**Kick-off: pneumatic slide table actuator, 50 mm stroke**

Builders of pick-and-place machines need a double-acting air slide table as the lift or feed axis of a head. Their tools sometimes meet a misplaced part, and today that breaks tools. We plan 1,500 a year, as a middle-priced product.

**Duty**
- Stroke 50 mm; each end position adjustable by hand over at least 4 mm.
- Payload up to 9 kg, speed up to 500 mm/s. The heaviest load need not run at top speed. Static moment 30 N m about any axis, with no free play.
- Works level, or upright with its front end down.
- Air at 0.5 MPa, 0.7 MPa at most, without oil; proof pressure 1.05 MPa. Return pull at least 300 N at 0.5 MPa.
- If the tool is blocked on its way out, it may press with no more than 35 N beyond its own weight while the drive runs on by 8 mm or more. Customers must be able to add a signal for this.
- -10 to 60 °C.

**Limits**
- Retracted, with everything fitted: 200 mm long, 130 wide, 70 high. Mass 3 kg.

**It must fit**
- Carrier plate: three M8 screws from below, 35 mm apart along the slide's middle, with 6 mm dowels; or M6 screws from above, without dismantling.
- Tools: six M6 threads on top, 35 mm apart in two rows 56 mm apart; or two M8 threads in the front face, 70 mm apart.
- G1/8 air fittings. Both end positions reported to a 24 V DC controller.

**Making**
We saw, turn, mill and grind in house. Our suppliers offer castings, forgings, extrusions, sheet work, sintered parts, plastic and rubber moulding, springs, heat treatment, plating and catalogue pneumatic parts.

---

x runs rearward from the table's front face, y sideways from the middle, z up from the base.

## What it must lift, stop and forgive

1. **Load cases.** Upright, 9 kg weighs 88 N. The moving parts add an estimated 1.4 kg, or 14 N, so the return lifts about 102 N. The stops see ½ × 10.4 kg × (0.21 m/s)² = 0.23 J with full payload, or ½ × 1.9 kg × (0.5 m/s)² = 0.24 J with a 0.5 kg tool. I set their limit at 0.24 J, so payload and speed are traded against each other.

## Finding the pull under a 70 mm roof

2. **Two bores, side by side.** A pull of 300 N at 0.5 MPa needs 600 mm². One 32 mm bore with a 12 mm rod gives 691 mm², but lies over the middle row of M8 threads. With 12 mm of thread, 3 mm walls and the 28.5 mm that guide and table need, it stands 12 + 3 + 32 + 3 + 28.5 = 78.5 mm high. Two 25 mm bores, 40 mm apart, leave a 15 mm web for the mounting and rail screws, in a slide 62 mm high.
3. **Bore size.** With 12 mm rods the return area is 2 × π/4 × (25² − 12²) = 756 mm², which gives 378 N. Two 20 mm bores would give 201 N.
4. **One passage for each direction.** Each G1/8 port continues as a 4.5 mm hole through the first bore and the web into the second, so it needs no manifold or plugs. The rear passage opens into a 26 mm seat, wider than the 25.8 mm piston seals. The pistons go in from the rear, and their seals never rub over a hole.

## Guiding without play

5. **Crossed rollers, not the rods.** A rod needs running clearance: 0.1 mm over an 18.5 mm bearing allows about 0.5 mm of movement 100 mm away. I use one steel rail on the body and two steel bars in the table, each 96 mm long, with ten 4 mm rollers a side. The row moves half the table's stroke, so a 66 mm row stays within both raceways.
6. **Preload.** One bar rests on the table's wall. The other has 0.5 mm behind it, and two M5 set screws push it in before its own screws lock it.
7. **Roller load.** In yaw, the squared distances of the loaded rollers sum to about 3,490 mm². The end roller takes 30,000 × 29.25 / 3,490 / 0.707 = 356 N, a contact pressure near 1,700 MPa over the 2.2 mm of its length that a groove face supports. Hardened steel stands about 4,000 MPa at rest.

## Giving way when the tool is blocked

8. **Springs between rods and table.** Lowering the air pressure fails: 35 N over the 982 mm² of the pistons is 0.036 MPa, where seal friction would decide the force. Instead each rod passes loosely through the end plate and pushes it through a spring. At 0.25 N/mm, 50 mm free and 19.5 mm fitted, the pair gives 15 N. After 10 mm it gives 20 N, and then the collars meet the caps. Upright, the table's own 12 N comes on top and makes 32 N; a pair that closes at 29 N would press with 41 N.
9. **Direct pull on the return.** A collar on each rod bears on the floor of its pocket, so the springs play no part in lifting.
10. **The plate's thickness follows.** Floor 3, magnet collar and its magnet's room 5.5, spring collar 10.5, travel 10, cap floor 3 and cap recess 2 make 34 mm.
11. **The blocked signal.** Each rod carries a ring magnet between its collars, and each side of the plate has a switch groove. Collars, caps and collar screws are austenitic stainless, which hardly disturbs the field.

## Ending the stroke

12. **Adjusters.** M14 × 1.5 bolts with urethane tips set both ends. The front one meets a block on the table's side; the rear one meets the table itself. If a tip gives 1 mm, 0.24 J makes a peak of about 2 × 0.24 / 0.001 = 480 N. A steady push counts twice, since it works over the same 1 mm. Upright, weight and springs push the front tip with another 117 N, for about 700 N. At the rear, air at 0.7 MPa adds 529 N, for about 1,540 N; that tip is to be tested. The stop block and the front bracket sit between walls, so their screws do not take the blows alone.
13. **A second stop 0.5 mm beyond the full stroke.** Rod bumpers act going out, and a bumper in the end plate coming back.

## Materials and processes at 1,500 a year

- **Body and table:** 6063-T6 extrusions, sawn, machined and hard anodised. Bores, rail seat and switch grooves run lengthwise, so a die saves most of the milling.
- **End plate, stop block, brackets:** 6061-T6, milled from flat bar. Their holes run in a few directions, and the volume does not call for casting tools.
- **Rail and bars:** O1 tool steel, milled and drilled soft, hardened, then ground. The grooves have root reliefs for the wheel and flared ends for the rollers.
- **Rods, collars, caps:** 303 stainless, turned; the rods are ground for their seals.
- **Adjuster bolts:** free-cutting steel, turned and nickel plated.
- **Pistons, magnet holder, piston spacer, rod covers:** turned 6061-T6. **Seal supports:** turned brass.
- **Head caps and roller spacers:** moulded acetal. The caps have 0.3 mm of diametral clearance for growth at 60 °C; the aluminium rod covers have 0.1 mm.
- **Bumpers and tips:** moulded TPU, held by barbs or by stretch.
- **Stoppers:** laser-cut 304 sheet.
- **Bought:** rollers, nitrile seals, circlips, magnets, wire inserts, reed switches, pins, screws, nuts and cable ties; for the air lines, a regulator and a pilot-operated check valve. The buffer springs are coiled to order from 304 wire.

## Air and leads

Both ports are on +y. Two reed switches lie in separate grooves on −y, at x 89.5 and 39.5, and sense a magnet on one piston. Their leads leave from the fixed body, so no cable or hose bends with the stroke, except the lead of a blocked-tool switch, if one is added.

## Assembly and service

1. Fit the table's inserts and pins, then lay it on its back for bars and rail. Slide in the greased roller rows, close the ends with stoppers, set the preload and lock the loose bar.
2. Put this guide on the body and screw the rail down from below.
3. Grease bores, rods and seals. Push in the pistons from the rear, then fit head caps, rod covers, seal supports and circlips.
4. Screw the end plate to the table on its two pins.
5. Run the table out, hold each rod by its flats, and screw on the collars. Add springs and caps.
6. Fit block, brackets, adjusters and switches, and test for leaks. Pack the regulator and the check valve with the slide.

The buffer opens from the front through its caps. The seals come out after the end plate, the rear bracket and the circlips.

## Check against the brief

| Target | Verdict |
|---|---|
| Stroke 50 mm | Met, with both adjusters backed off: the stop block runs from x 75.1 to its tip at 25.1 |
| End settings, 4 mm | Met: 5 mm each |
| Payload 9 kg | To be tested; at most 210 mm/s, and 150 mm/s going out level, where table and load need 0.12 J of the springs' 0.18 J; at 210 they would need 0.22 J. The springs give this energy back, so the table can overtake the rods at up to twice their speed, with ½ × 10.2 kg × (0.3 m/s)² = 0.46 J, and as much with 1.4 kg at 300. Whether the rods then slow it to the stops' 0.24 J before its front tip is to be worked out, then tested; if they don't, the tips must take more or the outward speed must fall |
| Speed 500 mm/s | Missed going out level: I limit it to 300, with at most 1.4 kg. The springs absorb 0.18 J in 10 mm, and a 0.5 kg tool with the table needs about 0.2 J at 500, before any friction. Otherwise to be tested, with 0.5 kg. The end plate must grow thicker to give the buffer more travel; how much is to be worked out, within the 20.5 mm of length still free. So is how the rods catch the table again before its front tip, since springs that push it with 18 N over all 50 mm would give it 0.9 J. The tool at 500 mm/s must then be lighter by what the plate gains, since the stops are limited to 0.24 J |
| Moment 30 N m, no play | To be tested; the roller pressure has ample margin |
| Return pull 300 N | Met: 378 N before seal friction |
| Proof 1.05 MPa | To be tested; hoop stress at the rear seat is 1.05 × 13 / 2.5 = 5.5 MPa |
| Blocked tool, 35 N over 8 mm | Met at rest when level: 20 N over 10 mm. Not shown upright: 20 + 12 = 32 N, with the table's own weight estimated. The thicker plate would add up to 2.2 N to that, which leaves 0.8 N for the springs' tolerance, so softer springs are to be worked out with that plate. Impact to be tested |
| Blocked signal | Grooves and magnets are fitted; switching to be tested. With the front adjuster screwed in, the rods also run on by up to 5.5 mm at every normal end, so the switch must be set beyond that or ignored there |
| Level, or front end down | To be tested, within the speed limits above |
| 200 × 130 × 70 mm | Met without the check valve: 179.5 × 115 × 62, leads and air fittings apart. With the valve, to be checked: it may stand 130 − 92 = 38 mm out of the port's face, and must clear the front bracket, 11.6 mm ahead of the port's axis, and the stop block, which passes 16.5 mm above it |
| 3 kg | To be weighed: about 2.7 kg, estimated without the check valve, and the thicker plate, with about 40 cm² of metal in its section, adds up to 40 × 2.05 × 2.7 = 221 g, which leaves about 80 g for the valve |
| -10 to 60 °C, air without oil | To be tested, with lithium grease |
| Mounting, tools, ports | Met: M8 threads 35 mm apart below, with seats for 6 mm dowels; M6 threads 35 mm apart on top, in rows 2 × 28 = 56 mm apart; M8 threads 2 × 35 = 70 mm apart in front; G1/8 ports. M6 screws pass through 12 mm holes in the table |
| End signals | Missed when the tool is blocked near its end. In free travel, with the rear adjuster backed off, the switches lie within 0.5 mm of where the magnet stops; that it closes them there is to be tested. The switches sense the piston, so a tool blocked in the last 9.5 mm also reads as extended, unless the blocked signal is added. The extended switch must sense a magnet on the table instead; the places of both are to be worked out, beyond the reach of the piston's magnet, which would still close the switch at x 39.5 |
| Middle price | Not costed; the cost at 1,500 a year is to be worked out before release |

These weak spots remain:
- Going out, the table gets only 15 to 20 N, so the slide must not push a load upward.
- A tool blocked more than 9.5 mm before full stroke takes the whole thrust once the buffer closes. Straight from the supply that would be 491 N, or 687 N at 0.7 MPa, so each slide comes with a regulator with free return flow for the rear port's line. Set to 0.15 MPa, it leaves 982 × 0.15 = 147 N. Whether the tools stand that is still to be asked of the machine builders. Outward speed is to be tested with it.
- Nothing in the slide itself holds an upright load when the air is dumped. Each slide therefore comes with a pilot-operated check valve, and must not run upright without it. It sits in the front port and traps the lifting air, its pilot taken ahead of the regulator; sinking is to be tested, both by leakage and after a stop on the way down, when the valve may find little air to trap. The valve has a hand release, used with the load propped before any service.
- The M8 screws of block and front bracket hold on about one diameter of aluminium, so they are limited to 12 N m.
- No end stop keeps an adjuster from being unscrewed completely.

The model below has neither the thicker end plate with its softer springs nor the table's magnet for the extended switch yet. Both hold up its release, as does the costing.

design.py (build123d, millimetres) builds the pieces and their assembly, and ends with product, the parts list, where each made piece names the folder of its shop programs. Its other words: bodies: what moves as one, the first standing still; joins: how the copies of a body hold; joints: a tree, each at 0 in the pose drawn; after: joints that move first; holds_by: the pair that keeps a setting, or hand, or load; flexible: thin and springy; stops: copies that meet at the end of a range; couples: gears, screws, belts and cables; springs: their two ends; cables: drawn only; order: each copy with the way it comes from, and how far; show: about six seconds of the product at work; stands: false if it is held, hung or bolted down; mounted: what a wall, door or bench holds; planet: wheels on a carrier; in_place: wound, tied or threaded where it sits; yearly: how many are made in a year; spec: the ratings, loads, sizes and flows of such a product; drives: what moves each axis; tools: tool points with their payload. Part 1 of 2:

FILE: design.py
"""Air slide table: twin 25 mm bores, 50 mm stroke, crossed rollers, a spring buffer and two stroke adjusters.

x runs from the end plate to the rear, with 0 at the table's front face; the switches lie on -y, ports and adjusters on +y; the base is z = 0.
"""

import math
from collections import namedtuple

from build123d import *


UP, DOWN, FRONT, REAR, PORT_SIDE, SWITCH_SIDE = (0, 0, 1), (0, 0, -1), (-1, 0, 0), (1, 0, 0), (0, 1, 0), (0, -1, 0)
SIDES = (1, -1)
LOW = (Align.CENTER, Align.CENTER, Align.MIN)

Tap = namedtuple("Tap", "d pitch drill depth drilled")  # thread to the tap's tip, and tap drill, each with its depth
Sunk = namedtuple("Sunk", "d head sink depth")  # clearance hole and counterbore, each with its depth
MOUTH = 0.3  # chamfer at the mouth of a hole
EDGE = 0.4  # radius at the corners of an extruded section
LEAD_ANGLE = 15  # of every cone that a seal is pushed over
LEAD_RUN = 0.5 / math.tan(math.radians(LEAD_ANGLE))  # its length for each millimetre of diameter

# Axes and ratings
STROKE, BUFFER, TRIM = 50, 10, 5
OVERRUN = 0.5  # from each adjuster to the bumper behind it
BORE, ROD_D, BORE_Y, BORE_Z = 25, 12, 20, 18
RATED_MPA, TOP_MPA, PROOF_MPA = 0.5, 0.7, 1.05
PAYLOAD_KG, TOP_SPEED = 9, 500  # each on its own: the stops take 0.24 J, which is 9 kg at 210 mm/s or 0.5 kg at 500; going out level, the buffer allows 9 kg at 150 or 1.4 kg at 300

# Body
BODY_FRONT, BODY_REAR, BODY_H = 2.5, 116, 33.5
BODY_PORT_Y, BODY_SWITCH_Y = 46, -43
BARREL_UNDER_R, BARREL_OVER_R, BARREL_OVER_SPAN = 15.5, 16, (33, -3)  # the wall round each bore
RELIEF_W, RELIEF_H, RELIEF_R = 22.5, 4, 2.5  # between the three feet
LAND_Y, LAND_Z, LAND_SLOPE = (34, 37.5), 35.5, 1
RIDGE_Y, RIDGE_Z, RAIL_SEAT_W = 17.2, 36, 30.1
BAY_Y, BAY_FLOOR_H, BAY_MOUTH_H = -40.5, 12, 18  # the recess that holds the switch grooves
GROOVE_D, GROOVE_MOUTH, GROOVE_SINK = 4.3, 3, 2.7  # for 4 mm round-groove cylinder switches
GROOVE_Y, GROOVE_ZS = BAY_Y + GROOVE_SINK, (BORE_Z - 3, BORE_Z + 3)
END_BORE = 27  # counterbores for the retaining rings; each ends in a cone, with no shoulder for a seal to catch on
FRONT_LEAD_X, REAR_LEAD_X, END_PLAY = 9.6, 112.2, 0.3  # air holds covers and caps on their rings, clear of the cones
HEAD_SEAT_D, PISTON_LEAD_X = 26, 101  # the rear passage opens into this wider seat: the pistons go in from the rear, and their seals cross no hole
FRONT_LEADS = [(FRONT_LEAD_X - BODY_FRONT, END_BORE, BORE)]  # each cone: its depth, and the diameters that it joins
REAR_LEADS = [(BODY_REAR - REAR_LEAD_X, END_BORE, HEAD_SEAT_D), (BODY_REAR - PISTON_LEAD_X, HEAD_SEAT_D, BORE)]
RING_GROOVE_D, RING_GROOVE_W, RING_T, RING_MARGIN = 28.4, 1.3, 1.2, 1.7  # DIN 472, 27 x 1.2
FRONT_RING_FACE = BODY_FRONT + RING_MARGIN + RING_GROOVE_W
REAR_RING_FACE = BODY_REAR - RING_MARGIN - RING_GROOVE_W
PITCH = 35  # of all mounting holes
MOUNT_XS = [BODY_REAR - 20 - k * PITCH for k in (2, 1, 0)]
MOUNT_TAP = Tap(8, 1.25, 6.8, 18, BODY_H)  # 16 of full thread
DOWEL_D, DOWEL_SLOT, DOWEL_DEPTH, BASE_DOWEL_Y = 6, 7, 6, 38  # for ISO 2338 pins
PORT_XS, PORT_Z = (34, 104), BORE_Z
PORT_TAP = Tap(9.73, 0.907, 8.8, 9, 10.5)
PASSAGE_D, PASSAGE_DEPTH = 4.5, 55  # on through the first bore into the second
REAR_HOLE_Y, REAR_HOLE_ZS = 38, (BORE_Z - 11, BORE_Z + 11)
REAR_TAP = Tap(6, 1, 5, 11, 13)
SEAT_PLAY = 0.2  # of the stop block and the extension bracket between the walls of their seats
BRACKET_SEAT_X, BRACKET_SEAT_W, BRACKET_SEAT_Y, BRACKET_HOLE_ZS = BODY_FRONT + 4, 16, BODY_PORT_Y - 2, (BORE_Z - 8, BORE_Z + 8)
BRACKET_X, BRACKET_T = BRACKET_SEAT_X + SEAT_PLAY / 2, BRACKET_SEAT_W - SEAT_PLAY
BRACKET_TAP = Tap(8, 1.25, 6.8, 9.9, 11.8)

# Table
TABLE_L, TABLE_W, TABLE_TOP, TABLE_BOTTOM, TABLE_CHAMFER = 115, 92, 62, 34, 3.5
DECK_Z, BAND_Y = TABLE_TOP - 0.5, (18.5, 37)  # the bands stand proud of the deck
LIP_Y, LIP_Z = 39.3, 36.5
CEILING_Z, VAULT_Z, VAULT_W, PRELOAD_GAP = 49, 49.5, 33, 0.5  # the rail lies on the vault while the rollers go in
WORK_XS, WORK_Y = [15 + k * PITCH for k in range(3)], 28
INSERT_TAP = Tap(7.3, 1, 6.3, TABLE_TOP - CEILING_Z, TABLE_TOP - CEILING_Z)  # for DIN 8140 M6 wire inserts
INSERT_D, INSERT_L, INSERT_SINK, INSERT_MOUTH = 6, 12, 0.5, 0.1
ACCESS_D = 12
GUIDE_XS, GUIDE_Y = [31 + k * 32 for k in range(3)], 25
GUIDE_TAP = Tap(5, 0.8, 4.2, TABLE_TOP - CEILING_Z, TABLE_TOP - CEILING_Z)
BLOCK_X, BLOCK_L, BLOCK_SEAT_Y, BLOCK_HOLE_PITCH = 75, 31, TABLE_W / 2 - 2.5, 15
PLATE_SCREWS = [(s * y, z) for y, z in ((21, 53.5), (39, 43)) for s in SIDES]
PLATE_SCREW_TAP = Tap(6, 1, 5, 12, 14)
PIN_Y, PIN_Z, PIN_L, PIN_DEPTH, PIN_DRILL, PIN_DRILLED = 32, 55, 12, 7, 5.8, 8  # two ISO 2338 pins set the end plate to the table

# Crossed roller guide
ROLLER_D, ROLLER_L, ROLLER_PITCH, ROLLERS, ROLLER_Z = 4, 3.8, 6.5, 10, 43
VEE = ROLLER_D / math.sqrt(2)  # from a row's centre to the root of either groove
VEE_RELIEF_W, VEE_RELIEF = 1, 0.5
VEE_LEAD = 0.7  # a cone this much deeper than the root flares both ends of each groove
RAIL_FRONT, RAIL_L, RAIL_W, RAIL_H = -11, 96, 30, CEILING_Z - BODY_H  # rail and bars are hardened and ground
RAIL_SCREW_XS = [10 + k * 33.5 for k in range(3)]
RAIL_SCREW_HOLE = Sunk(6.6, 11, 7, BODY_H)
RAIL_TAP = Tap(6, 1, 5, RAIL_H, RAIL_H)
RAIL_MOUNT_HOLE = Sunk(6.6, 11, 6.5, RAIL_H)
GUIDE_L, GUIDE_W, GUIDE_H = 96, 17, CEILING_Z - LIP_Z
GUIDE_HOLE = Sunk(5.5, 9.5, 5.5, GUIDE_H)
BAR_CHAMFER, BAR_ROOT_R = 0.5, 0.5
WALL_Y = GUIDE_Y + GUIDE_W / 2  # the table's inner wall, which backs the fixed bar
ROLLER_Y = (RAIL_W / 2 + GUIDE_Y - GUIDE_W / 2) / 2
ROW_X = (GUIDE_XS[1] - GUIDE_L / 2 + RAIL_FRONT + RAIL_L) / 2
ROLLER_XS = [(k - (ROLLERS - 1) / 2) * ROLLER_PITCH for k in range(ROLLERS)]
SPACER_L, SPACER_W, SPACER_T, SPACER_VEE, SPACER_H = 66, 10, 1, 2.5, 3.6
NESTS = [Pos(x, 0, 0) * Rot(45 * (-1) ** k, 0, 0) for k, x in enumerate(ROLLER_XS)]
NEST_PLAY = 0.2  # of a roller in its slanted nest
WINDOW_L, WINDOW_W, WINDOW_R = ROLLER_D - 0.2, 5.4, 1.5  # each roller snaps into its nest through a narrower window
STOPPER_T, STOPPER_H, STOPPER_R, STOPPER_HOLE, STOPPER_SINK_D = 3, 12, 1.5, 4.5, 8.4
RAIL_STOPPER_W, RAIL_STOPPER_Y = RAIL_W - 0.5, 7
GUIDE_STOPPER_W, GUIDE_STOPPER_Y = GUIDE_W - 0.5, 2.5  # the screw stands off centre, toward the rollers
STOPPER_Z = ROLLER_Z - 0.25
STOPPER_TAP = Tap(4, 0.7, 3.3, 6.5, 8.5)
STOPPER_SCREW_L = 8  # DIN 965, with a cross recess
PRELOAD_XS, PRELOAD_L = GUIDE_XS[:2], 10
PRELOAD_TAP = Tap(5, 0.8, 4.2, *[TABLE_W / 2 - WALL_Y - PRELOAD_GAP] * 2)
BLOCK_TAP = Tap(8, 1.25, 6.8, *[BLOCK_SEAT_Y - WALL_Y] * 2)
BLOCK_HOLE_XS = [BLOCK_X + (BLOCK_L + s * BLOCK_HOLE_PITCH) / 2 for s in SIDES]

# End plate and buffer
PLATE_T, PLATE_BOTTOM, PLATE_BREAK = 34, DECK_Z - 55, 0.3
PLATE_HOLE = Sunk(6.6, 11, 14, PLATE_T)
TOOL_Y, TOOL_Z, TOOL_TAP = 35, 31, Tap(8, 1.25, 6.8, 17, 20)  # 15 of full thread
PLATE_BAY_Y, PLATE_BAY_Z, PLATE_BAY_H, PLATE_BAY_ANGLE = -41, BORE_Z, 7, 30  # and its mirror image on +y
RAIL_POCKET_W, RAIL_POCKET_H, RAIL_POCKET_DEPTH, RAIL_POCKET_R = 33, 18.5, 15.5, 3.5
RAIL_POCKET_Z = BODY_H + RAIL_H / 2
POCKET_FLOOR, POCKET_D, ROD_HOLE_D = 3, 17.5, 13
CAP_TAP, CAP_MOUTH = Tap(20, 1, 19, 10, 12), 0.6
BUMPER_Z, BUMPER_HOLE = 24.5, Sunk(6, 12, PLATE_T - POCKET_FLOOR, PLATE_T)
BUMPER_D, BUMPER_H, BUMPER_BARB_D, BUMPER_BARB_H, BUMPER_NOSE_D = 11, BODY_FRONT - OVERRUN, 7, 2.5, 5
CAP_L, CAP_THREAD_L, CAP_NOSE_D, CAP_FLOOR, CAP_POCKET_D, CAP_KEY = 10, 6.5, 18.6, 3, 16, 8
CAP_FACE = -PLATE_T + CAP_TAP.drilled - CAP_L
BUFFER_MAGNET_D, BUFFER_MAGNET_BORE, BUFFER_MAGNET_T = 16, 10, 3  # gives 7 mT in the switch groove
COLLAR_D, COLLAR_BORE, COLLAR_RECESS, COLLAR_FIT = 16.6, 6.4, 1, 0.1  # the rod centres the magnet collar, and that the spring collar, each in a recess
COLLAR_FLANGE, COLLAR_SOCKET_D = 2, 11  # the magnet collar
COLLAR_ROOM = BUFFER_MAGNET_T + 0.5  # the magnet lies on its glue and the hub's root radius; the screw clamps the hub, never the magnet
COLLAR_HUB_D, COLLAR_HUB_L = BUFFER_MAGNET_BORE - COLLAR_FIT, COLLAR_FLANGE + COLLAR_ROOM + COLLAR_RECESS
COLLAR_SEAT_T, COLLAR_PILOT_D, COLLAR_WEB = 1, 12.8, 2.5  # the spring collar
COLLAR_X = -POCKET_FLOOR - COLLAR_FLANGE - COLLAR_ROOM
COLLAR_L = COLLAR_X - (CAP_FACE + CAP_FLOOR) - BUFFER  # its end meets the cap after the buffer's travel
COLLAR_HOLE = Sunk(COLLAR_BORE, 10.5, COLLAR_L - COLLAR_RECESS - COLLAR_WEB, COLLAR_L)
SPRING_D, SPRING_WIRE, SPRING_COILS, SPRING_FREE = 15, 0.8, 5, 50  # 15 N a pair at rest, 20 N compressed; upright, the table's weight adds 12 N
SPRING_REAR, SPRING_FRONT = COLLAR_X - COLLAR_SEAT_T, CAP_FACE + CAP_FLOOR

# Cylinder parts
PLUG_D, PLUG_FLANGE_D = BORE - 0.1, END_BORE - 0.4  # the bore alone centres a rod cover, and the cover alone guides its rod
HEAD_D, HEAD_FLANGE_D = HEAD_SEAT_D - 0.3, END_BORE - 0.3  # moulded head caps, with room to grow at 60 C
ORING_ID, HEAD_ORING_ID, ORING_CORD, ORING_GROOVE_DEPTH, ORING_GROOVE_W = 21, 22, 2, 1.6, 2.7
COVER_GROOVE_D, HEAD_GROOVE_D = BORE - 2 * ORING_GROOVE_DEPTH, HEAD_SEAT_D - 2 * ORING_GROOVE_DEPTH
SUPPORT_D, SUPPORT_L, SUPPORT_BORE = END_BORE - 0.1, 3.5, ROD_D + 0.4
COVER_FRONT = FRONT_RING_FACE + SUPPORT_L
COVER_L, COVER_NOSE_L, COVER_NOSE_D, COVER_GROOVE_AT, COVER_BORE = 23, 4.5, 20, 13, ROD_D + 0.1
ROD_SEAL_D, ROD_SEAL_L, ROD_SEAL_ROOM = 18, 4, 4.5  # for a 12 x 18 x 4 lip seal
HEAD_L, HEAD_NOSE_L, HEAD_NOSE_D, HEAD_GROOVE_AT, HEAD_HOLLOW_D, HEAD_FLOOR, HEAD_DRAFT = 11.5, 4.5, 23, 3.2, 18.5, 3, 1
HEAD_ROOT_R, HEAD_HOLLOW_R = 0.4, 1
ROD_BUMPER_D, ROD_BUMPER_BORE, ROD_BUMPER_T = 20, ROD_D - 0.3, 2  # stretched onto the rod
COVER_FLANGE = FRONT_LEAD_X + (END_BORE - PLUG_FLANGE_D) * LEAD_RUN - END_PLAY - COVER_FRONT
COVER_CONE = COVER_FLANGE + (PLUG_FLANGE_D - PLUG_D) * LEAD_RUN
ROD_FRONT = -POCKET_FLOOR - COLLAR_RECESS
ROD_SHOULDER = COVER_FRONT + COVER_L + OVERRUN + STROKE + ROD_BUMPER_T
ROD_L = ROD_SHOULDER - ROD_FRONT
ROD_TAP = Tap(6, 1, 5, 12, 15)
ROD_NOSE_D, ROD_NOSE_L = COLLAR_SOCKET_D - COLLAR_FIT, 10.5  # thinner than the lip of the rod seal, which never touches the flats
ROD_FLATS, ROD_FLATS_AT, ROD_FLATS_L = 9, -ROD_FRONT, 6  # wholly behind the end plate
HOLDER_D, HOLDER_L, HOLDER_HUB_D, HOLDER_HUB_L, HOLDER_BORE = 24, 7, 14, 4, 8.05
PISTON_D, PISTON_L, PISTON_GROOVE_D, PISTON_GROOVE_W = BORE - 0.2, 8, 19, 2.8  # for a 25 x 19 piston seal
PISTON_TAP = Tap(8, 1.25, 6.8, PISTON_L, PISTON_L)
SPANNER_D, SPANNER_DEPTH, SPANNER_PITCH = 2.5, 2.5, 14  # for the pin spanner that tightens the piston
STUD_L, STUD_RELIEF_D, STUD_RELIEF_W, STUD_CHAMFER = HOLDER_L + PISTON_L, 6.3, 2.5, 0.8
PISTON_X = ROD_SHOULDER + HOLDER_L
PISTON_SEAL_D, PISTON_SEAL_W = 25.8, 2.2

# Stroke adjusters
BOLT_D, BOLT_PITCH, BOLT_L, BOLT_KEY, BOLT_KEY_DEPTH, BOLT_CHIP_ROOM, BOLT_CHAMFER = 14, 1.5, 27.5, 6, 6, 2, 1
TIP_HEAD_D, TIP_PROUD = 10.5, 3  # the urethane head takes 0.24 J and the air's thrust in about 1 mm
TIP_D, TIP_SEAT, TIP_GRIP = 8, 4, 0.2  # its shank is tight in its seat
TIP_GROOVE_D, TIP_GROOVE_W, TIP_BARB_D, TIP_BARB_H, TIP_NOSE_D = 9, 2.5, 8.8, 2.3, 7.5  # its barb snaps into a groove at the floor
NUT_AF, NUT_T = 19, 6  # the thin nut of M14 x 1.5 stops and shock absorbers
TRIM_TURN = 360 * TRIM / BOLT_PITCH  # degrees for the whole trim
FRONT_BOLT_Y, FRONT_BOLT_Z, REAR_BOLT_Y, REAR_BOLT_Z = 57.5, 44.5, 38, 49.5
BLOCK_OUT_Y, BLOCK_H = 68.5, 17
BLOCK_HOLE = Sunk(9, 14, 9, BLOCK_OUT_Y - BLOCK_SEAT_Y)
BRACKET_OUT_Y, BRACKET_BOTTOM, BRACKET_TOP, BRACKET_NECK_Y, BRACKET_NECK_Z = 69, 2, 55.5, 47, 33
BRACKET_HOLE = Sunk(9, 14, 12.5, BRACKET_OUT_Y - BRACKET_SEAT_Y)
BRACKET_BOLT_TAP = Tap(BOLT_D, BOLT_PITCH, BOLT_D - BOLT_PITCH, BRACKET_T, BRACKET_T)
BACK_T, BACK_BOTTOM, BACK_SHELF, BACK_TOP, BACK_IN_Y, BACK_POST_W, BACK_CHAMFER, BACK_R = 15, 0.4, 35.5, 60, -7, 22, 2, 5.5
BACK_HOLE = Sunk(6.6, 10.5, 8, BACK_T)
BACK_SCREWS = [(y, z) for y in (0, REAR_HOLE_Y) for z in REAR_HOLE_ZS]
BACK_BOLT_TAP = Tap(BOLT_D, BOLT_PITCH, BOLT_D - BOLT_PITCH, BACK_T, BACK_T)

# Switches
SWITCH_L, SWITCH_D, SWITCH_RIB, SWITCH_SCREW_AT, SWITCH_SCREW_D, SWITCH_SCREW_L = 24.5, 4, 2.8, 9.5, 2.5, 4  # D-A93
SWITCH_Y = GROOVE_Y - (math.sqrt(GROOVE_D**2 - GROOVE_MOUTH**2) - math.sqrt(SWITCH_D**2 - GROOVE_MOUTH**2)) / 2  # pressed against the groove's lips
SWITCH_SCREW_TIP_Y = GROOVE_Y + math.sqrt(GROOVE_D**2 - (0.76 * SWITCH_SCREW_D) ** 2) / 2  # by its screw, whose tip bears on the groove's floor
MAGNET_X = PISTON_X - HOLDER_HUB_L / 2
LEAD_D = 2.7
TIE_W, TIE_T, TIE_HEAD = 3.6, 1, 4.5
TIES_AT = [((74, -59, 11), (-0.1, -1, -0.25)), ((66, -74, 7), (-0.75, -0.65, -0.2)), ((53, -76, 4.5), (-0.7, 0.7, 0))]  # each with the way that the leads run
TIE_BORES = (2.5 * LEAD_D, 2.1 * LEAD_D)  # round four strands, and round two


def facing(way, points):
    """A place at each point, with its z along way."""
    return [Plane(point, z_dir=way).location for point in points]


def in_bores(x, way, sides=SIDES):
    return facing(way, [(x, s * BORE_Y, BORE_Z) for s in sides])


def tapped_holes(tap, way, points, mouth=MOUTH):
    with Locations(*facing(way, points)):
        CounterSinkHole(tap.d / 2, tap.d / 2 + mouth, tap.depth, 90)
        Hole(tap.drill / 2, tap.drilled)


def sunk_holes(hole, way, points):
    with Locations(*facing(way, points)):
        CounterSinkHole(hole.head / 2, hole.head / 2 + MOUTH, hole.sink, 90)
        Hole(hole.d / 2, hole.depth)


def dowel_seats(plane, pitch=PITCH):
    """A round seat at the plane's origin, and a slot one pitch along."""
    with BuildSketch(plane) as seats:
        Circle(DOWEL_D / 2)
        with Locations((pitch, 0)):
            SlotOverall(DOWEL_SLOT, DOWEL_D)
    return seats.sketch


def half_section(points):
    """The half section of a round piece about z, from (diameter, z) corners."""
    with BuildSketch(Plane.XZ) as section:
        with BuildLine():
            Polyline([(d / 2, z) for d, z in points], close=True)
        make_face()
    return section.sketch


def switch_groove(y, z):
    with BuildSketch() as groove:
        with Locations((y, z)):
            Circle(GROOVE_D / 2)
            Rectangle(GROOVE_SINK + 1, GROOVE_MOUTH, align=(Align.MAX, Align.CENTER))
    return groove.sketch


def vee_groove(centre_y, z, toward):
    """A 90 degree raceway about a roller row's centre, with a relief at its root."""
    with BuildSketch() as groove:
        with Locations((centre_y, z)):
            Rectangle(ROLLER_D, ROLLER_D, rotation=45)
        with Locations((centre_y + toward * (VEE + VEE_RELIEF) / 2, z)):
            Rectangle(VEE + VEE_RELIEF, VEE_RELIEF_W)
    return groove.sketch


def vee_leads(centre_y, z, toward, ends):
    """Flares both ends of a raceway, so that the rollers find their way in."""
    depth = VEE + VEE_LEAD
    with Locations(*facing((0, toward, 0), [(x, centre_y, z) for x in ends])):
        Cone(depth, 0, depth, align=LOW, mode=Mode.SUBTRACT)


def body_section(bore=BORE, stock=0):
    """The body's extruded section in (y, z); stock is left under the feet and in the rail seat."""
    outer, inner = [(BORE_Y + BARREL_OVER_R * math.sin(math.radians(a)), BORE_Z + BARREL_OVER_R * math.cos(math.radians(a))) for a in BARREL_OVER_SPAN]
    with BuildSketch() as section:
        with BuildLine():
            for s, edge in ((1, BODY_PORT_Y), (-1, -BODY_SWITCH_Y)):
                flank = [(0, -stock), (edge, -stock), (edge, BODY_H), (LAND_Y[1] + LAND_SLOPE, BODY_H), (LAND_Y[1], LAND_Z), (LAND_Y[0], LAND_Z), outer]
                crest = [inner, (RIDGE_Y, RIDGE_Z), (RAIL_SEAT_W / 2 - stock, RIDGE_Z), (RAIL_SEAT_W / 2 - stock, BODY_H + stock), (0, BODY_H + stock)]
                Polyline([(s * y, z) for y, z in flank])
                RadiusArc((s * outer[0], outer[1]), (s * inner[0], inner[1]), -s * BARREL_OVER_R)
                Polyline([(s * y, z) for y, z in crest])
        make_face()
        with Locations([(s * BORE_Y, 0) for s in SIDES]):
            RectangleRounded(RELIEF_W, 2 * RELIEF_H, RELIEF_R, mode=Mode.SUBTRACT)
        with Locations([(s * BORE_Y, BORE_Z) for s in SIDES]):
            Circle(BARREL_UNDER_R)
        with Locations((BODY_SWITCH_Y, BORE_Z)):
            floor = BAY_Y - BODY_SWITCH_Y
            Polygon((0, -BAY_MOUTH_H / 2), (floor, -BAY_FLOOR_H / 2), (floor, BAY_FLOOR_H / 2), (0, BAY_MOUTH_H / 2), align=None, mode=Mode.SUBTRACT)
        fillet([v for v in section.vertices() if v.Y > 1 and abs(v.X) > RIDGE_Y + 0.1 and not any(abs(v.Y - z) < 0.01 for z in (RELIEF_H - RELIEF_R, RELIEF_H))], EDGE)
        for z in GROOVE_ZS:
            add(switch_groove(GROOVE_Y, z), mode=Mode.SUBTRACT)
        with Locations([(s * BORE_Y, BORE_Z) for s in SIDES]):
            Circle(bore / 2, mode=Mode.SUBTRACT)
    return section.sketch


def bore_end(leads):
    """What is cut from one end of a bore, with z pointing inward: mouth, ring groove, counterbore and cones."""
    groove_end = RING_MARGIN + RING_GROOVE_W
    cones = [corner for depth, wide, narrow in leads for corner in ((wide, depth), (narrow, depth + (wide - narrow) * LEAD_RUN))]
    return half_section([
        (0, 0), (END_BORE + 2 * MOUTH, 0), (END_BORE, MOUTH), (END_BORE, RING_MARGIN), (RING_GROOVE_D, RING_MARGIN), (RING_GROOVE_D, groove_end), (END_BORE, groove_end),
        *cones, (0, cones[-1][1])])


def make_body():
    with BuildPart() as body:
        extrude(Plane.YZ.offset(BODY_FRONT) * body_section(), BODY_REAR - BODY_FRONT, dir=REAR)
        for face, inward, leads in ((BODY_FRONT, REAR, FRONT_LEADS), (BODY_REAR, FRONT, REAR_LEADS)):
            for place in in_bores(face, inward):
                revolve(place * bore_end(leads), Axis(place.position, inward), mode=Mode.SUBTRACT)
        # underside: mounting threads, rail screws and dowel seats
        tapped_holes(MOUNT_TAP, DOWN, [(x, 0, 0) for x in MOUNT_XS])
        sunk_holes(RAIL_SCREW_HOLE, DOWN, [(x, 0, 0) for x in RAIL_SCREW_XS])
        extrude(dowel_seats(Plane((MOUNT_XS[0], BASE_DOWEL_Y, 0))), DOWEL_DEPTH, dir=UP, mode=Mode.SUBTRACT)
        # port side: the bracket's seat, the ports and their passages
        with Locations((BRACKET_SEAT_X, BRACKET_SEAT_Y, 0)):
            Box(BRACKET_SEAT_W, BODY_PORT_Y - BRACKET_SEAT_Y, BODY_H, align=Align.MIN, mode=Mode.SUBTRACT)
        tapped_holes(BRACKET_TAP, PORT_SIDE, [(BRACKET_X + BRACKET_T / 2, BRACKET_SEAT_Y, z) for z in BRACKET_HOLE_ZS])
        ports = [(x, BODY_PORT_Y, PORT_Z) for x in PORT_XS]
        tapped_holes(PORT_TAP, PORT_SIDE, ports)
        with Locations(*facing(PORT_SIDE, ports)):
            Hole(PASSAGE_D / 2, PASSAGE_DEPTH)
        # rear face
        tapped_holes(REAR_TAP, REAR, [(BODY_REAR, k * REAR_HOLE_Y, z) for k in (-1, 0, 1) for z in REAR_HOLE_ZS])
    return body.part


def table_section(stock=0):
    """The table's extruded section in (y, z); stock is left on the bands and in the seats of the guide bars."""
    with BuildSketch() as section:
        with BuildLine():
            for s, wall in ((1, WALL_Y), (-1, WALL_Y + PRELOAD_GAP)):
                half = [(0, VAULT_Z), (VAULT_W / 2, VAULT_Z), (VAULT_W / 2, CEILING_Z - stock), (wall - stock, CEILING_Z - stock), (wall - stock, LIP_Z), (LIP_Y, LIP_Z), (LIP_Y, TABLE_BOTTOM),
                        (TABLE_W / 2, TABLE_BOTTOM), (TABLE_W / 2, DECK_Z - TABLE_CHAMFER), (TABLE_W / 2 - TABLE_CHAMFER, DECK_Z),
                        (BAND_Y[1], DECK_Z), (BAND_Y[1], TABLE_TOP + stock), (BAND_Y[0], TABLE_TOP + stock), (BAND_Y[0], DECK_Z), (0, DECK_Z)]
                Polyline([(s * y, z) for y, z in half])
        make_face()
        fillet([v for v in section.vertices() if abs(v.X) > LIP_Y - 0.1 or abs(v.Y - VAULT_Z) < 0.01 and abs(v.X) > 1], EDGE)
    return section.sketch


def make_table():
    with BuildPart() as table:
        extrude(Plane.YZ * table_section(), TABLE_L, dir=REAR)
        # top: work holes, guide screws, access to the mounting screws, dowel seats
        tapped_holes(INSERT_TAP, UP, [(x, s * WORK_Y, TABLE_TOP) for x in WORK_XS for s in SIDES], mouth=INSERT_MOUTH)
        tapped_holes(GUIDE_TAP, UP, [(x, s * GUIDE_Y, TABLE_TOP) for x in GUIDE_XS for s in SIDES])
        with Locations([(x, 0, DECK_Z) for x in MOUNT_XS]):
            CounterSinkHole(ACCESS_D / 2, ACCESS_D / 2 + MOUTH, DECK_Z - VAULT_Z, 90)
        extrude(dowel_seats(Plane((WORK_XS[0], 0, DECK_Z))), DOWEL_DEPTH, dir=DOWN, mode=Mode.SUBTRACT)
        # walls: the stop block's seat and the preload screws
        with Locations((BLOCK_X, BLOCK_SEAT_Y, TABLE_BOTTOM)):
            Box(BLOCK_L, TABLE_W / 2 - BLOCK_SEAT_Y, TABLE_TOP - TABLE_BOTTOM, align=Align.MIN, mode=Mode.SUBTRACT)
        tapped_holes(BLOCK_TAP, PORT_SIDE, [(x, BLOCK_SEAT_Y, ROLLER_Z) for x in BLOCK_HOLE_XS])
        tapped_holes(PRELOAD_TAP, SWITCH_SIDE, [(x, -TABLE_W / 2, ROLLER_Z) for x in PRELOAD_XS])
        # front face
        tapped_holes(PLATE_SCREW_TAP, FRONT, [(0, y, z) for y, z in PLATE_SCREWS])
        with Locations(*facing(FRONT, [(0, s * PIN_Y, PIN_Z) for s in SIDES])):
            CounterSinkHole(DOWEL_D / 2, DOWEL_D / 2 + MOUTH, PIN_DEPTH, 90)
            Hole(PIN_DRILL / 2, PIN_DRILLED)
    return table.part


def plate_outline():
    with BuildSketch() as outline:
        with Locations((0, PLATE_BOTTOM)):
            Rectangle(TABLE_W, DECK_Z - PLATE_BOTTOM, align=(Align.CENTER, Align.MIN))
        chamfer(outline.vertices().group_by(Axis.Y)[-1], TABLE_CHAMFER)
    return outline.sketch


def rail_pocket():
    with BuildSketch() as pocket:
        with Locations((0, RAIL_POCKET_Z)):
            RectangleRounded(RAIL_POCKET_W, RAIL_POCKET_H, RAIL_POCKET_R)
    return pocket.sketch


def make_end_plate():
    bay = TABLE_W / 2 + PLATE_BAY_Y
    lip = PLATE_BAY_H / 2 + bay * math.tan(math.radians(PLATE_BAY_ANGLE))
    with BuildPart() as plate:
        extrude(Plane.YZ * plate_outline(), PLATE_T, dir=FRONT)
        chamfer(plate.edges().filter_by(Axis.X, reverse=True), PLATE_BREAK)
        # on each side, the bay and groove for a switch that senses the buffer
        with BuildSketch(Plane.YZ):
            with Locations((-TABLE_W / 2, PLATE_BAY_Z)):
                Polygon((0, -lip), (bay, -PLATE_BAY_H / 2), (bay, PLATE_BAY_H / 2), (0, lip), align=None)
            add(switch_groove(PLATE_BAY_Y + GROOVE_SINK, PLATE_BAY_Z))
            mirror(about=Plane.YZ)
        extrude(amount=-PLATE_T, mode=Mode.SUBTRACT)
        # spring pockets
        tapped_holes(CAP_TAP, FRONT, [(-PLATE_T, s * BORE_Y, BORE_Z) for s in SIDES], mouth=CAP_MOUTH)
        with Locations(*in_bores(-PLATE_T, FRONT)):
            CounterBoreHole(ROD_HOLE_D / 2, POCKET_D / 2, PLATE_T - POCKET_FLOOR, PLATE_T)
        sunk_holes(PLATE_HOLE, FRONT, [(-PLATE_T, y, z) for y, z in PLATE_SCREWS])
        sunk_holes(BUMPER_HOLE, FRONT, [(-PLATE_T, 0, BUMPER_Z)])
        tapped_holes(TOOL_TAP, FRONT, [(-PLATE_T, s * TOOL_Y, TOOL_Z) for s in SIDES])
        # rear face: room for the rail's front end, and the seats of the pins
        extrude(Plane.YZ * rail_pocket(), RAIL_POCKET_DEPTH, dir=FRONT, mode=Mode.SUBTRACT)
        extrude(dowel_seats(Plane((0, -PIN_Y, PIN_Z), x_dir=PORT_SIDE, z_dir=REAR), 2 * PIN_Y), DOWEL_DEPTH, dir=FRONT, mode=Mode.SUBTRACT)
    return plate.part


def round_roots(part, across, z, radius):
    """Rounds the inside corners of one diameter at one height."""
    rims = part.edges().filter_by(GeomType.CIRCLE).filter_by_position(Axis.Z, z - 0.01, z + 0.01)
    fillet([rim for rim in rims if abs(rim.radius - across / 2) < 0.01], radius)


def make_rail():
    """x = 0 is its front end, z = 0 its seat."""
    with BuildPart() as rail:
        with BuildSketch(Plane.YZ) as section:
            Rectangle(RAIL_W, RAIL_H, align=(Align.CENTER, Align.MIN))
            chamfer(section.vertices(), BAR_CHAMFER)
            for s in SIDES:
                add(vee_groove(s * ROLLER_Y, ROLLER_Z - BODY_H, -s), mode=Mode.SUBTRACT)
        extrude(amount=RAIL_L)
        for s in SIDES:
            vee_leads(s * ROLLER_Y, ROLLER_Z - BODY_H, -s, (0, RAIL_L))
        tapped_holes(RAIL_TAP, DOWN, [(x - RAIL_FRONT, 0, 0) for x in RAIL_SCREW_XS])
        sunk_holes(RAIL_MOUNT_HOLE, UP, [(x - RAIL_FRONT, 0, RAIL_H) for x in MOUNT_XS[:2]])
        round_roots(rail, RAIL_MOUNT_HOLE.head, RAIL_H - RAIL_MOUNT_HOLE.sink, BAR_ROOT_R)
        for x, way in ((0, FRONT), (RAIL_L, REAR)):
            tapped_holes(STOPPER_TAP, way, [(x, s * RAIL_STOPPER_Y, STOPPER_Z - BODY_H) for s in SIDES])
    return rail.part


def make_guide_bar():
    """The origin is the middle of its underside; the raceway faces -y."""
    with BuildPart() as bar:
        with BuildSketch(Plane.YZ) as section:
            Rectangle(GUIDE_W, GUIDE_H, align=(Align.CENTER, Align.MIN))
            chamfer(section.vertices(), BAR_CHAMFER)
            add(vee_groove(ROLLER_Y - GUIDE_Y, ROLLER_Z - LIP_Z, 1), mode=Mode.SUBTRACT)
        extrude(amount=GUIDE_L / 2, both=True)
        vee_leads(ROLLER_Y - GUIDE_Y, ROLLER_Z - LIP_Z, 1, [s * GUIDE_L / 2 for s in SIDES])
        sunk_holes(GUIDE_HOLE, DOWN, [(x - GUIDE_XS[1], 0, 0) for x in GUIDE_XS])
        round_roots(bar, GUIDE_HOLE.head, GUIDE_HOLE.sink, BAR_ROOT_R)
        for s in SIDES:
            tapped_holes(STOPPER_TAP, (s, 0, 0), [(s * GUIDE_L / 2, -GUIDE_STOPPER_Y, STOPPER_Z - LIP_Z)])
    return bar.part


def make_roller_spacer():
    """A strip that lies between rail and bar, with a block in the grooves between each two rollers; it keeps each roller captive at its angle."""
    with BuildPart() as spacer:
        with BuildSketch(Plane.YZ):
            Rectangle(SPACER_VEE * math.sqrt(2), SPACER_VEE * math.sqrt(2), rotation=45)
            Rectangle(SPACER_W, SPACER_H, mode=Mode.INTERSECT)
            Rectangle(SPACER_W, SPACER_T)
        extrude(amount=SPACER_L / 2, both=True)
        with BuildSketch():
            with Locations([(x, 0) for x in ROLLER_XS]):
                RectangleRounded(WINDOW_L, WINDOW_W, WINDOW_R)
        extrude(amount=SPACER_H, both=True, mode=Mode.SUBTRACT)
        with Locations(*NESTS):
            Cylinder((ROLLER_D + NEST_PLAY) / 2, ROLLER_L + NEST_PLAY, mode=Mode.SUBTRACT)
    return spacer.part


def stopper(width, holes):
    with BuildPart() as plate:
        with BuildSketch():
            RectangleRounded(width, STOPPER_H, STOPPER_R)
        extrude(amount=STOPPER_T)
        with Locations([(x, 0, STOPPER_T) for x in holes]):
            CounterSinkHole(STOPPER_HOLE / 2, STOPPER_SINK_D / 2, STOPPER_T, 90)
    return plate.part


def make_rail_stopper():
    return stopper(RAIL_STOPPER_W, [s * RAIL_STOPPER_Y for s in SIDES])


def make_guide_stopper():
    return stopper(GUIDE_STOPPER_W, [GUIDE_STOPPER_Y])


def make_rod():
    """z = 0 is its front end; the stud at the rear carries the piston."""
    stud, end = PISTON_TAP.d, ROD_L + STUD_L
    lead = ROD_NOSE_L + (ROD_D - ROD_NOSE_D) * LEAD_RUN  # eases the rod seal on
    with BuildPart() as rod:
        revolve(half_section([
            (0, 0), (ROD_NOSE_D - 2 * MOUTH, 0), (ROD_NOSE_D, MOUTH), (ROD_NOSE_D, ROD_NOSE_L), (ROD_D, lead),
            (ROD_D, ROD_L - MOUTH), (ROD_D - 2 * MOUTH, ROD_L), (STUD_RELIEF_D, ROD_L), (STUD_RELIEF_D, ROD_L + STUD_RELIEF_W),
            (stud, ROD_L + STUD_RELIEF_W), (stud, end - STUD_CHAMFER), (stud - 2 * STUD_CHAMFER, end), (0, end)]))
        tapped_holes(ROD_TAP, DOWN, [(0, 0, 0)])
        with Locations([(0, s * (ROD_FLATS + ROD_D) / 2, ROD_FLATS_AT) for s in SIDES]):
            Box(ROD_D, ROD_D, ROD_FLATS_L, align=LOW, mode=Mode.SUBTRACT)
    return rod.part


def make_piston():
    with BuildPart() as piston:
        Cylinder(PISTON_D / 2, PISTON_L, align=LOW)
        chamfer(piston.edges().filter_by(GeomType.CIRCLE), MOUTH)
        seal_groove(PISTON_GROOVE_D, (PISTON_L - PISTON_GROOVE_W) / 2, PISTON_GROOVE_W)
        tapped_holes(PISTON_TAP, UP, [(0, 0, PISTON_L)])
        with Locations([(s * SPANNER_PITCH / 2, 0, PISTON_L) for s in SIDES]):
            Hole(SPANNER_D / 2, SPANNER_DEPTH)
    return piston.part


def seal_groove(d, at, width):
    revolve(half_section([(d, at), (END_BORE, at), (END_BORE, at + width), (d, at + width)]), mode=Mode.SUBTRACT)


def make_magnet_holder():
    with BuildPart() as holder:
        Cylinder(HOLDER_D / 2, HOLDER_L - HOLDER_HUB_L, align=LOW)
        Cylinder(HOLDER_HUB_D / 2, HOLDER_L, align=LOW)
        chamfer(holder.edges().filter_by(GeomType.CIRCLE).group_by(Axis.Z)[-1], MOUTH)
        Hole(HOLDER_BORE / 2)
    return holder.part


def make_piston_spacer():
    """Takes the place of holder and magnet in the bore away from the switches."""
    with BuildPart() as spacer:
        Cylinder(HOLDER_D / 2, HOLDER_L, align=LOW)
        chamfer(spacer.edges().filter_by(GeomType.CIRCLE), MOUTH)
        Hole(HOLDER_BORE / 2)
    return spacer.part


def make_rod_cover():
    """z = 0 is its front face, which holds the rod seal."""
    nose = COVER_L - COVER_NOSE_L
    with BuildPart() as cover:
        revolve(half_section([
            (0, 0), (PLUG_FLANGE_D, 0), (PLUG_FLANGE_D, COVER_FLANGE), (PLUG_D, COVER_CONE), (PLUG_D, nose - MOUTH), (PLUG_D - 2 * MOUTH, nose), (COVER_NOSE_D, nose), (COVER_NOSE_D, COVER_L), (0, COVER_L)]))
        seal_groove(COVER_GROOVE_D, COVER_GROOVE_AT, ORING_GROOVE_W)
        sunk_holes(Sunk(COVER_BORE, ROD_SEAL_D, ROD_SEAL_ROOM, COVER_L), DOWN, [(0, 0, 0)])
        with Locations((0, 0, COVER_L)):
            CounterSinkHole(COVER_BORE / 2, COVER_BORE / 2 + MOUTH, 1, 90)
    return cover.part


def make_seal_support():
    with BuildPart() as support:
        Cylinder(SUPPORT_D / 2, SUPPORT_L, align=LOW)
        Hole(SUPPORT_BORE / 2)
        chamfer(support.edges().filter_by(GeomType.CIRCLE), MOUTH)
    return support.part


def head_cap_blank():
    """The cap as moulded; z = 0 is its open rear face."""
    flange = REAR_RING_FACE - REAR_LEAD_X + (END_BORE - HEAD_FLANGE_D) * LEAD_RUN - END_PLAY
    cone, nose = flange + (HEAD_FLANGE_D - HEAD_D) * LEAD_RUN, HEAD_L - HEAD_NOSE_L
    draft = 2 * math.tan(math.radians(HEAD_DRAFT))
    hollow = HEAD_L - HEAD_FLOOR
    with BuildPart() as cap:
        revolve(half_section([
            (HEAD_HOLLOW_D, 0), (HEAD_FLANGE_D, 0), (HEAD_FLANGE_D, flange), (HEAD_D, cone), (HEAD_D, nose - MOUTH), (HEAD_D - 2 * MOUTH, nose), (HEAD_NOSE_D, nose),
            (HEAD_NOSE_D - draft * HEAD_NOSE_L, HEAD_L), (0, HEAD_L), (0, hollow), (HEAD_HOLLOW_D - draft * hollow, hollow)]))
        for z, across, radius in ((nose, HEAD_NOSE_D, HEAD_ROOT_R), (hollow, HEAD_HOLLOW_D - draft * hollow, HEAD_HOLLOW_R)):
            round_roots(cap, across, z, radius)
    return cap.part


def make_head_cap():
    with BuildPart() as cap:
        add(head_cap_blank())
        seal_groove(HEAD_GROOVE_D, HEAD_GROOVE_AT, ORING_GROOVE_W)
    return cap.part


def ring(outside, inside, length):
    with BuildPart() as part:
        Cylinder(outside / 2, length, align=LOW)
        Hole(inside / 2)
    return part.part


def make_rod_bumper():
    return ring(ROD_BUMPER_D, ROD_BUMPER_BORE, ROD_BUMPER_T)


def make_end_bumper():
    """z = 0 is the underside of its head; the barb snaps through the plate's web."""
    with BuildPart() as bumper:
        revolve(half_section([
            (0, BUMPER_H), (BUMPER_D, BUMPER_H), (BUMPER_D, 0), (BUMPER_HOLE.d, 0), (BUMPER_HOLE.d, -POCKET_FLOOR), (BUMPER_BARB_D, -POCKET_FLOOR), (BUMPER_BARB_D, -POCKET_FLOOR - 0.5),
            (BUMPER_NOSE_D, -POCKET_FLOOR - BUMPER_BARB_H), (0, -POCKET_FLOOR - BUMPER_BARB_H)]))
        fillet(bumper.edges().group_by(Axis.Z)[-1], 0.5)
    return bumper.part


def make_magnet_collar():
    """z = 0 pulls on the pocket's floor, and takes the rod's nose; the hub carries the magnet."""
    with BuildPart() as collar:
        Cylinder(COLLAR_D / 2, COLLAR_FLANGE, align=LOW)
        Cylinder(COLLAR_HUB_D / 2, COLLAR_HUB_L, align=LOW)
        rims = collar.edges().filter_by(GeomType.CIRCLE).group_by(Axis.Z)
        chamfer(rims[0] + rims[-1], MOUTH)
        with Locations(*facing(DOWN, [(0, 0, 0)])):
            CounterBoreHole(COLLAR_BORE / 2, COLLAR_SOCKET_D / 2, COLLAR_RECESS, COLLAR_HUB_L)
    return collar.part


def make_spring_collar():
    """z = 0 takes the magnet collar's hub; the flange seats the spring, and the pilot is the buffer's stop."""
    with BuildPart() as collar:
        Cylinder(COLLAR_D / 2, COLLAR_SEAT_T, align=LOW)
        Cylinder(COLLAR_PILOT_D / 2, COLLAR_L, align=LOW)
        chamfer(collar.edges().filter_by(GeomType.CIRCLE).group_by(Axis.Z)[-1], MOUTH)
        sunk_holes(COLLAR_HOLE, UP, [(0, 0, COLLAR_L)])
        Cylinder(BUFFER_MAGNET_BORE / 2, COLLAR_RECESS, align=LOW, mode=Mode.SUBTRACT)
    return collar.part


def make_buffer_spring():
    return ring(SPRING_D, SPRING_D - 2 * SPRING_WIRE, SPRING_REAR - SPRING_FRONT)


def hex_socket(across, z, depth):
    with BuildSketch(Plane.XY.offset(z)) as socket:
        RegularPolygon(across / 2, 6, major_radius=False)
    extrude(socket.sketch, depth, dir=DOWN, mode=Mode.SUBTRACT)


def make_buffer_cap():
    """z = 0 is its outer face; the key socket also vents the spring pocket."""
    lead = (CAP_TAP.d - CAP_NOSE_D) / 2
    with BuildPart() as cap:
        revolve(half_section([
            (0, 0), (CAP_NOSE_D, 0), (CAP_TAP.d, lead), (CAP_TAP.d, CAP_THREAD_L - lead), (CAP_NOSE_D, CAP_THREAD_L), (CAP_NOSE_D, CAP_L), (CAP_POCKET_D, CAP_L), (CAP_POCKET_D, CAP_FLOOR), (0, CAP_FLOOR)]))
        hex_socket(CAP_KEY, CAP_FLOOR, CAP_FLOOR)
    return cap.part


def make_stop_block():
    """The origin is the middle of its seat."""
    with BuildPart() as block:
        Box(BLOCK_L - SEAT_PLAY, BLOCK_HOLE.depth, BLOCK_H, align=(Align.CENTER, Align.MIN, Align.CENTER))
        sunk_holes(BLOCK_HOLE, PORT_SIDE, [(s * BLOCK_HOLE_PITCH / 2, BLOCK_HOLE.depth, 0) for s in SIDES])
    return block.part


def make_extension_bracket():
    """x = 0 is its front face; above the body it stands back from the table."""
    with BuildPart() as bracket:
        with BuildSketch(Plane.YZ):
            Polygon((BRACKET_SEAT_Y, BRACKET_BOTTOM), (BRACKET_OUT_Y, BRACKET_BOTTOM), (BRACKET_OUT_Y, BRACKET_TOP), (BRACKET_NECK_Y, BRACKET_TOP), (BRACKET_NECK_Y, BRACKET_NECK_Z), (BRACKET_SEAT_Y, BRACKET_NECK_Z), align=None)
        extrude(amount=BRACKET_T)
        sunk_holes(BRACKET_HOLE, PORT_SIDE, [(BRACKET_T / 2, BRACKET_OUT_Y, z) for z in BRACKET_HOLE_ZS])
        tapped_holes(BRACKET_BOLT_TAP, FRONT, [(0, FRONT_BOLT_Y, FRONT_BOLT_Z)])
    return bracket.part


def retraction_outline():
    inner, outer = REAR_BOLT_Y - BACK_POST_W / 2, REAR_BOLT_Y + BACK_POST_W / 2
    with BuildSketch() as outline:
        Polygon((BACK_IN_Y, BACK_BOTTOM), (outer, BACK_BOTTOM), (outer, BACK_TOP), (inner, BACK_TOP), (inner, BACK_SHELF), (BACK_IN_Y, BACK_SHELF), align=None)
        chamfer(outline.vertices().group_by(Axis.Y)[-1], BACK_CHAMFER)
        fillet(outline.vertices().sort_by_distance((inner, BACK_SHELF))[0], BACK_R)
    return outline.sketch


def make_retraction_bracket():
    """x = 0 lies on the body's rear face."""
    with BuildPart() as bracket:
        extrude(Plane.YZ * retraction_outline(), BACK_T, dir=REAR)
        sunk_holes(BACK_HOLE, REAR, [(BACK_T, y, z) for y, z in BACK_SCREWS])
        tapped_holes(BACK_BOLT_TAP, REAR, [(BACK_T, REAR_BOLT_Y, REAR_BOLT_Z)])
    return bracket.part


def make_adjuster_bolt():
    """z = 0 is the end that holds the tip."""
    with BuildPart() as bolt:
        Cylinder(BOLT_D / 2, BOLT_L, align=LOW)
        chamfer(bolt.edges().filter_by(GeomType.CIRCLE), BOLT_CHAMFER)
        with Locations(*facing(DOWN, [(0, 0, 0)])):
            CounterSinkHole(TIP_D / 2, TIP_D / 2 + MOUTH, TIP_SEAT, 90)
        with Locations((0, 0, TIP_SEAT - TIP_GROOVE_W)):
            Cylinder(TIP_GROOVE_D / 2, TIP_GROOVE_W, align=LOW, mode=Mode.SUBTRACT)
        hex_socket(BOLT_KEY, BOLT_L, BOLT_KEY_DEPTH)
        with Locations((0, 0, BOLT_L)):
            Hole(BOLT_KEY / 2, BOLT_KEY_DEPTH + BOLT_CHIP_ROOM)  # room for the broach's chips
    return bolt.part


def make_adjuster_tip():
    """z = 0 is its striking face."""
    shank, end = TIP_D + TIP_GRIP, TIP_PROUD + TIP_SEAT
    barb = end - TIP_BARB_H
    with BuildPart() as tip:
        revolve(half_section([(0, 0), (TIP_HEAD_D, 0), (TIP_HEAD_D, TIP_PROUD), (shank, TIP_PROUD), (shank, barb), (TIP_BARB_D, barb), (TIP_BARB_D, barb + TIP_BARB_H / 2), (TIP_NOSE_D, end), (0, end)]))
        fillet(tip.edges().group_by(Axis.Z)[0], 0.5)
    return tip.part


# Bought parts


def make_cap_screw(d, length):
    head, key = {5: (8.5, 4), 6: (10, 5), 8: (13, 6)}[d]
    with BuildPart() as screw:
        revolve(half_section([(0, -length), (d - 1.2, -length), (d, 0.6 - length), (d, 0), (head, 0), (head, 0.9 * d), (head - 0.2 * d, d), (0, d)]))
        hex_socket(key, d, 0.55 * d)
    return screw.part


def make_stopper_screw():
    """DIN 965 M4x8."""
    with BuildPart() as screw:
        revolve(half_section([(0, -STOPPER_SCREW_L), (3.2, -STOPPER_SCREW_L), (4, 0.4 - STOPPER_SCREW_L), (4, -2.2), (7.5, -0.45), (7.5, 0), (0, 0)]))
        for plane in (Plane.XZ, Plane.YZ):
            with BuildSketch(plane):
                Polygon((-2.2, 0), (-0.8, -2.3), (0.8, -2.3), (2.2, 0), align=None)
            extrude(amount=0.45, both=True, mode=Mode.SUBTRACT)
    return screw.part


def make_dowel_pin():
    with BuildPart() as pin:
        Cylinder(DOWEL_D / 2, PIN_L, align=LOW)
        chamfer(pin.edges().filter_by(GeomType.CIRCLE), 0.6)
    return pin.part


def make_set_screw(d, length, key):
    with BuildPart() as screw:
        revolve(half_section([(0, -length), (0.76 * d, -length), (d, 0.12 * d - length), (d, 0), (0, 0)]))
        hex_socket(key, 0, 0.39 * length)
    return screw.part


def make_lock_nut():
    with BuildPart() as nut:
        with BuildSketch():
            RegularPolygon(NUT_AF / 2, 6, major_radius=False)
        extrude(amount=NUT_T)
        revolve(half_section([(BOLT_D, 0), (NUT_AF - 0.4, 0), (NUT_AF + 3, 1), (NUT_AF + 3, NUT_T - 1), (NUT_AF - 0.4, NUT_T), (BOLT_D, NUT_T)]), mode=Mode.INTERSECT)
    return nut.part


def make_roller():
    with BuildPart() as roller:
        Cylinder(ROLLER_D / 2, ROLLER_L)
        chamfer(roller.edges().filter_by(GeomType.CIRCLE), 0.2)
    return roller.part


def make_retaining_ring():
    """DIN 472, 27 x 1.2, as it lies in its groove."""
    with BuildPart() as clip:
        with BuildSketch():
            Circle(RING_GROOVE_D / 2)
            with Locations((0.6, 0)):
                Circle(RING_GROOVE_D / 2 - 2.3, mode=Mode.SUBTRACT)
            with PolarLocations(11.6, 2, -22, 88):
                Circle(2)
                Circle(1, mode=Mode.SUBTRACT)
            Polygon((0, 0), (20, -4.2), (20, 4.2), align=None, mode=Mode.SUBTRACT)
        extrude(amount=RING_T)
    return clip.part


def make_o_ring(bore):
    with BuildPart() as seal:
        Torus((bore + ORING_CORD) / 2, ORING_CORD / 2)
    return seal.part


def make_piston_seal():
    with BuildPart() as seal:
        with BuildSketch(Plane.XZ):
            with Locations(((PISTON_SEAL_D + PISTON_GROOVE_D) / 4, 0)):
                SlotOverall((PISTON_SEAL_D - PISTON_GROOVE_D) / 2, PISTON_SEAL_W)
        revolve()
    return seal.part

def make_rod_seal():
    """A lip ring; z = 0 is its heel, and the lips face the air."""
    with BuildPart() as seal:
        revolve(half_section([
            (ROD_D + 0.2, 0), (ROD_SEAL_D - 0.2, 0), (ROD_SEAL_D + 0.4, ROD_SEAL_L - 0.6), (ROD_SEAL_D - 1.2, ROD_SEAL_L), (ROD_SEAL_D - 2.6, ROD_SEAL_L / 2),
            (ROD_D + 2.6, ROD_SEAL_L / 2), (ROD_D + 1.2, ROD_SEAL_L), (ROD_D - 0.4, ROD_SEAL_L - 0.6)]))
    return seal.part


def make_switch():
    """It lies along x with its lead at -x; the rib fills the groove's mouth on -y."""
    with BuildPart() as switch:
        with BuildSketch(Plane.YZ):
            Circle(SWITCH_D / 2)
            Rectangle(GROOVE_SINK - 0.2, SWITCH_RIB, align=(Align.MAX, Align.CENTER))
        extrude(amount=SWITCH_L / 2, both=True)
        with Locations(*facing(SWITCH_SIDE, [(SWITCH_SCREW_AT, 0, 0)])):
            Hole(SWITCH_SCREW_D / 2)
    return switch.part


def make_cable_tie(bore):
    with BuildPart() as tie:
        with BuildSketch():
            Circle(bore / 2 + TIE_T)
            with Locations((0, bore / 2 + TIE_HEAD / 3)):
                RectangleRounded(TIE_HEAD, TIE_HEAD * 2 / 3, 0.5)
            Circle(bore / 2, mode=Mode.SUBTRACT)
        extrude(amount=TIE_W / 2, both=True)
    return tie.part


def thread(male, d, pitch, start, end):
    return {"male": male, "d": d, "pitch": pitch, "from": list(start), "to": list(end)}


def copies(name, count, first=1):
    return [f"{name}-{k}" for k in range(first, first + count)]


# Where the repeated parts stand
ROWS = [Plane((ROW_X, s * ROLLER_Y, ROLLER_Z), x_dir=REAR, z_dir=PORT_SIDE).location for s in SIDES]
RAIL_ENDS = [Plane((x, 0, STOPPER_Z), x_dir=PORT_SIDE, z_dir=way).location for x, way in ((RAIL_FRONT, FRONT), (RAIL_FRONT + RAIL_L, REAR))]
GUIDE_ENDS = [Plane((GUIDE_XS[1] + e * GUIDE_L / 2, s * GUIDE_Y, STOPPER_Z), x_dir=(0, -s, 0), z_dir=(e, 0, 0)).location for e in (-1, 1) for s in SIDES]
TIPS = facing(FRONT, [(BLOCK_X + SEAT_PLAY / 2 - STROKE + TRIM, FRONT_BOLT_Y, FRONT_BOLT_Z)]) + facing(REAR, [(TABLE_L, REAR_BOLT_Y, REAR_BOLT_Z)])
NUTS = [Plane(at, x_dir=PORT_SIDE, z_dir=way).location * Rot(0, 0, turn) for at, way, turn in (((BRACKET_X, FRONT_BOLT_Y, FRONT_BOLT_Z), FRONT, 30), ((BODY_REAR + BACK_T, REAR_BOLT_Y, REAR_BOLT_Z), REAR, 0))]
SWITCHES = [Pos(MAGNET_X, SWITCH_Y, GROOVE_ZS[0]), Pos(MAGNET_X - STROKE, SWITCH_Y, GROOVE_ZS[1]) * Rot(0, 180, 0)]
SWITCH_SCREW = Pos(SWITCH_SCREW_AT, SWITCH_SCREW_TIP_Y - SWITCH_Y - SWITCH_SCREW_L, 0) * Rot(90, 0, 0)
ROLLER_PLACES = [at * nest for at in ROWS for nest in NESTS]
TIES = [Plane(at, x_dir=Vector(UP).cross(Vector(way)), z_dir=way) for at, way in TIES_AT]

if __name__ == "__main__":
    guide_bar, roller, roller_spacer, rail_stopper, guide_stopper = make_guide_bar(), make_roller(), make_roller_spacer(), make_rail_stopper(), make_guide_stopper()
    rod, piston, piston_seal, rod_bumper, rod_cover, rod_seal = make_rod(), make_piston(), make_piston_seal(), make_rod_bumper(), make_rod_cover(), make_rod_seal()
    seal_support, head_cap, o_ring, head_o_ring, retaining_ring = make_seal_support(), make_head_cap(), make_o_ring(ORING_ID), make_o_ring(HEAD_ORING_ID), make_retaining_ring()
    magnet_collar, spring_collar, buffer_magnet, pin = make_magnet_collar(), make_spring_collar(), ring(BUFFER_MAGNET_D, BUFFER_MAGNET_BORE, BUFFER_MAGNET_T), make_dowel_pin()
    spring, buffer_cap, bolt, tip, nut, switch = make_buffer_spring(), make_buffer_cap(), make_adjuster_bolt(), make_adjuster_tip(), make_lock_nut(), make_switch()
    m5x16, m6x16, m6x30, m6x35, m8x20, m8x25 = (make_cap_screw(*size) for size in ((5, 16), (6, 16), (6, 30), (6, 35), (8, 20), (8, 25)))
    m4x8, preload_screw, switch_screw = make_stopper_screw(), make_set_screw(PRELOAD_TAP.d, PRELOAD_L, 2.5), make_set_screw(SWITCH_SCREW_D, SWITCH_SCREW_L, 1.3)
    insert, bundle_tie = ring(INSERT_TAP.d, INSERT_D, INSERT_L), make_cable_tie(TIE_BORES[0])
    assembly = Compound(children=[
        Location() * make_body(),  # Body-1
        Pos(RAIL_FRONT, 0, BODY_H) * make_rail(),  # Rail-1
        *[at * m6x35 for at in facing(DOWN, [(x, 0, RAIL_SCREW_HOLE.sink) for x in RAIL_SCREW_XS])],  # Rail screw
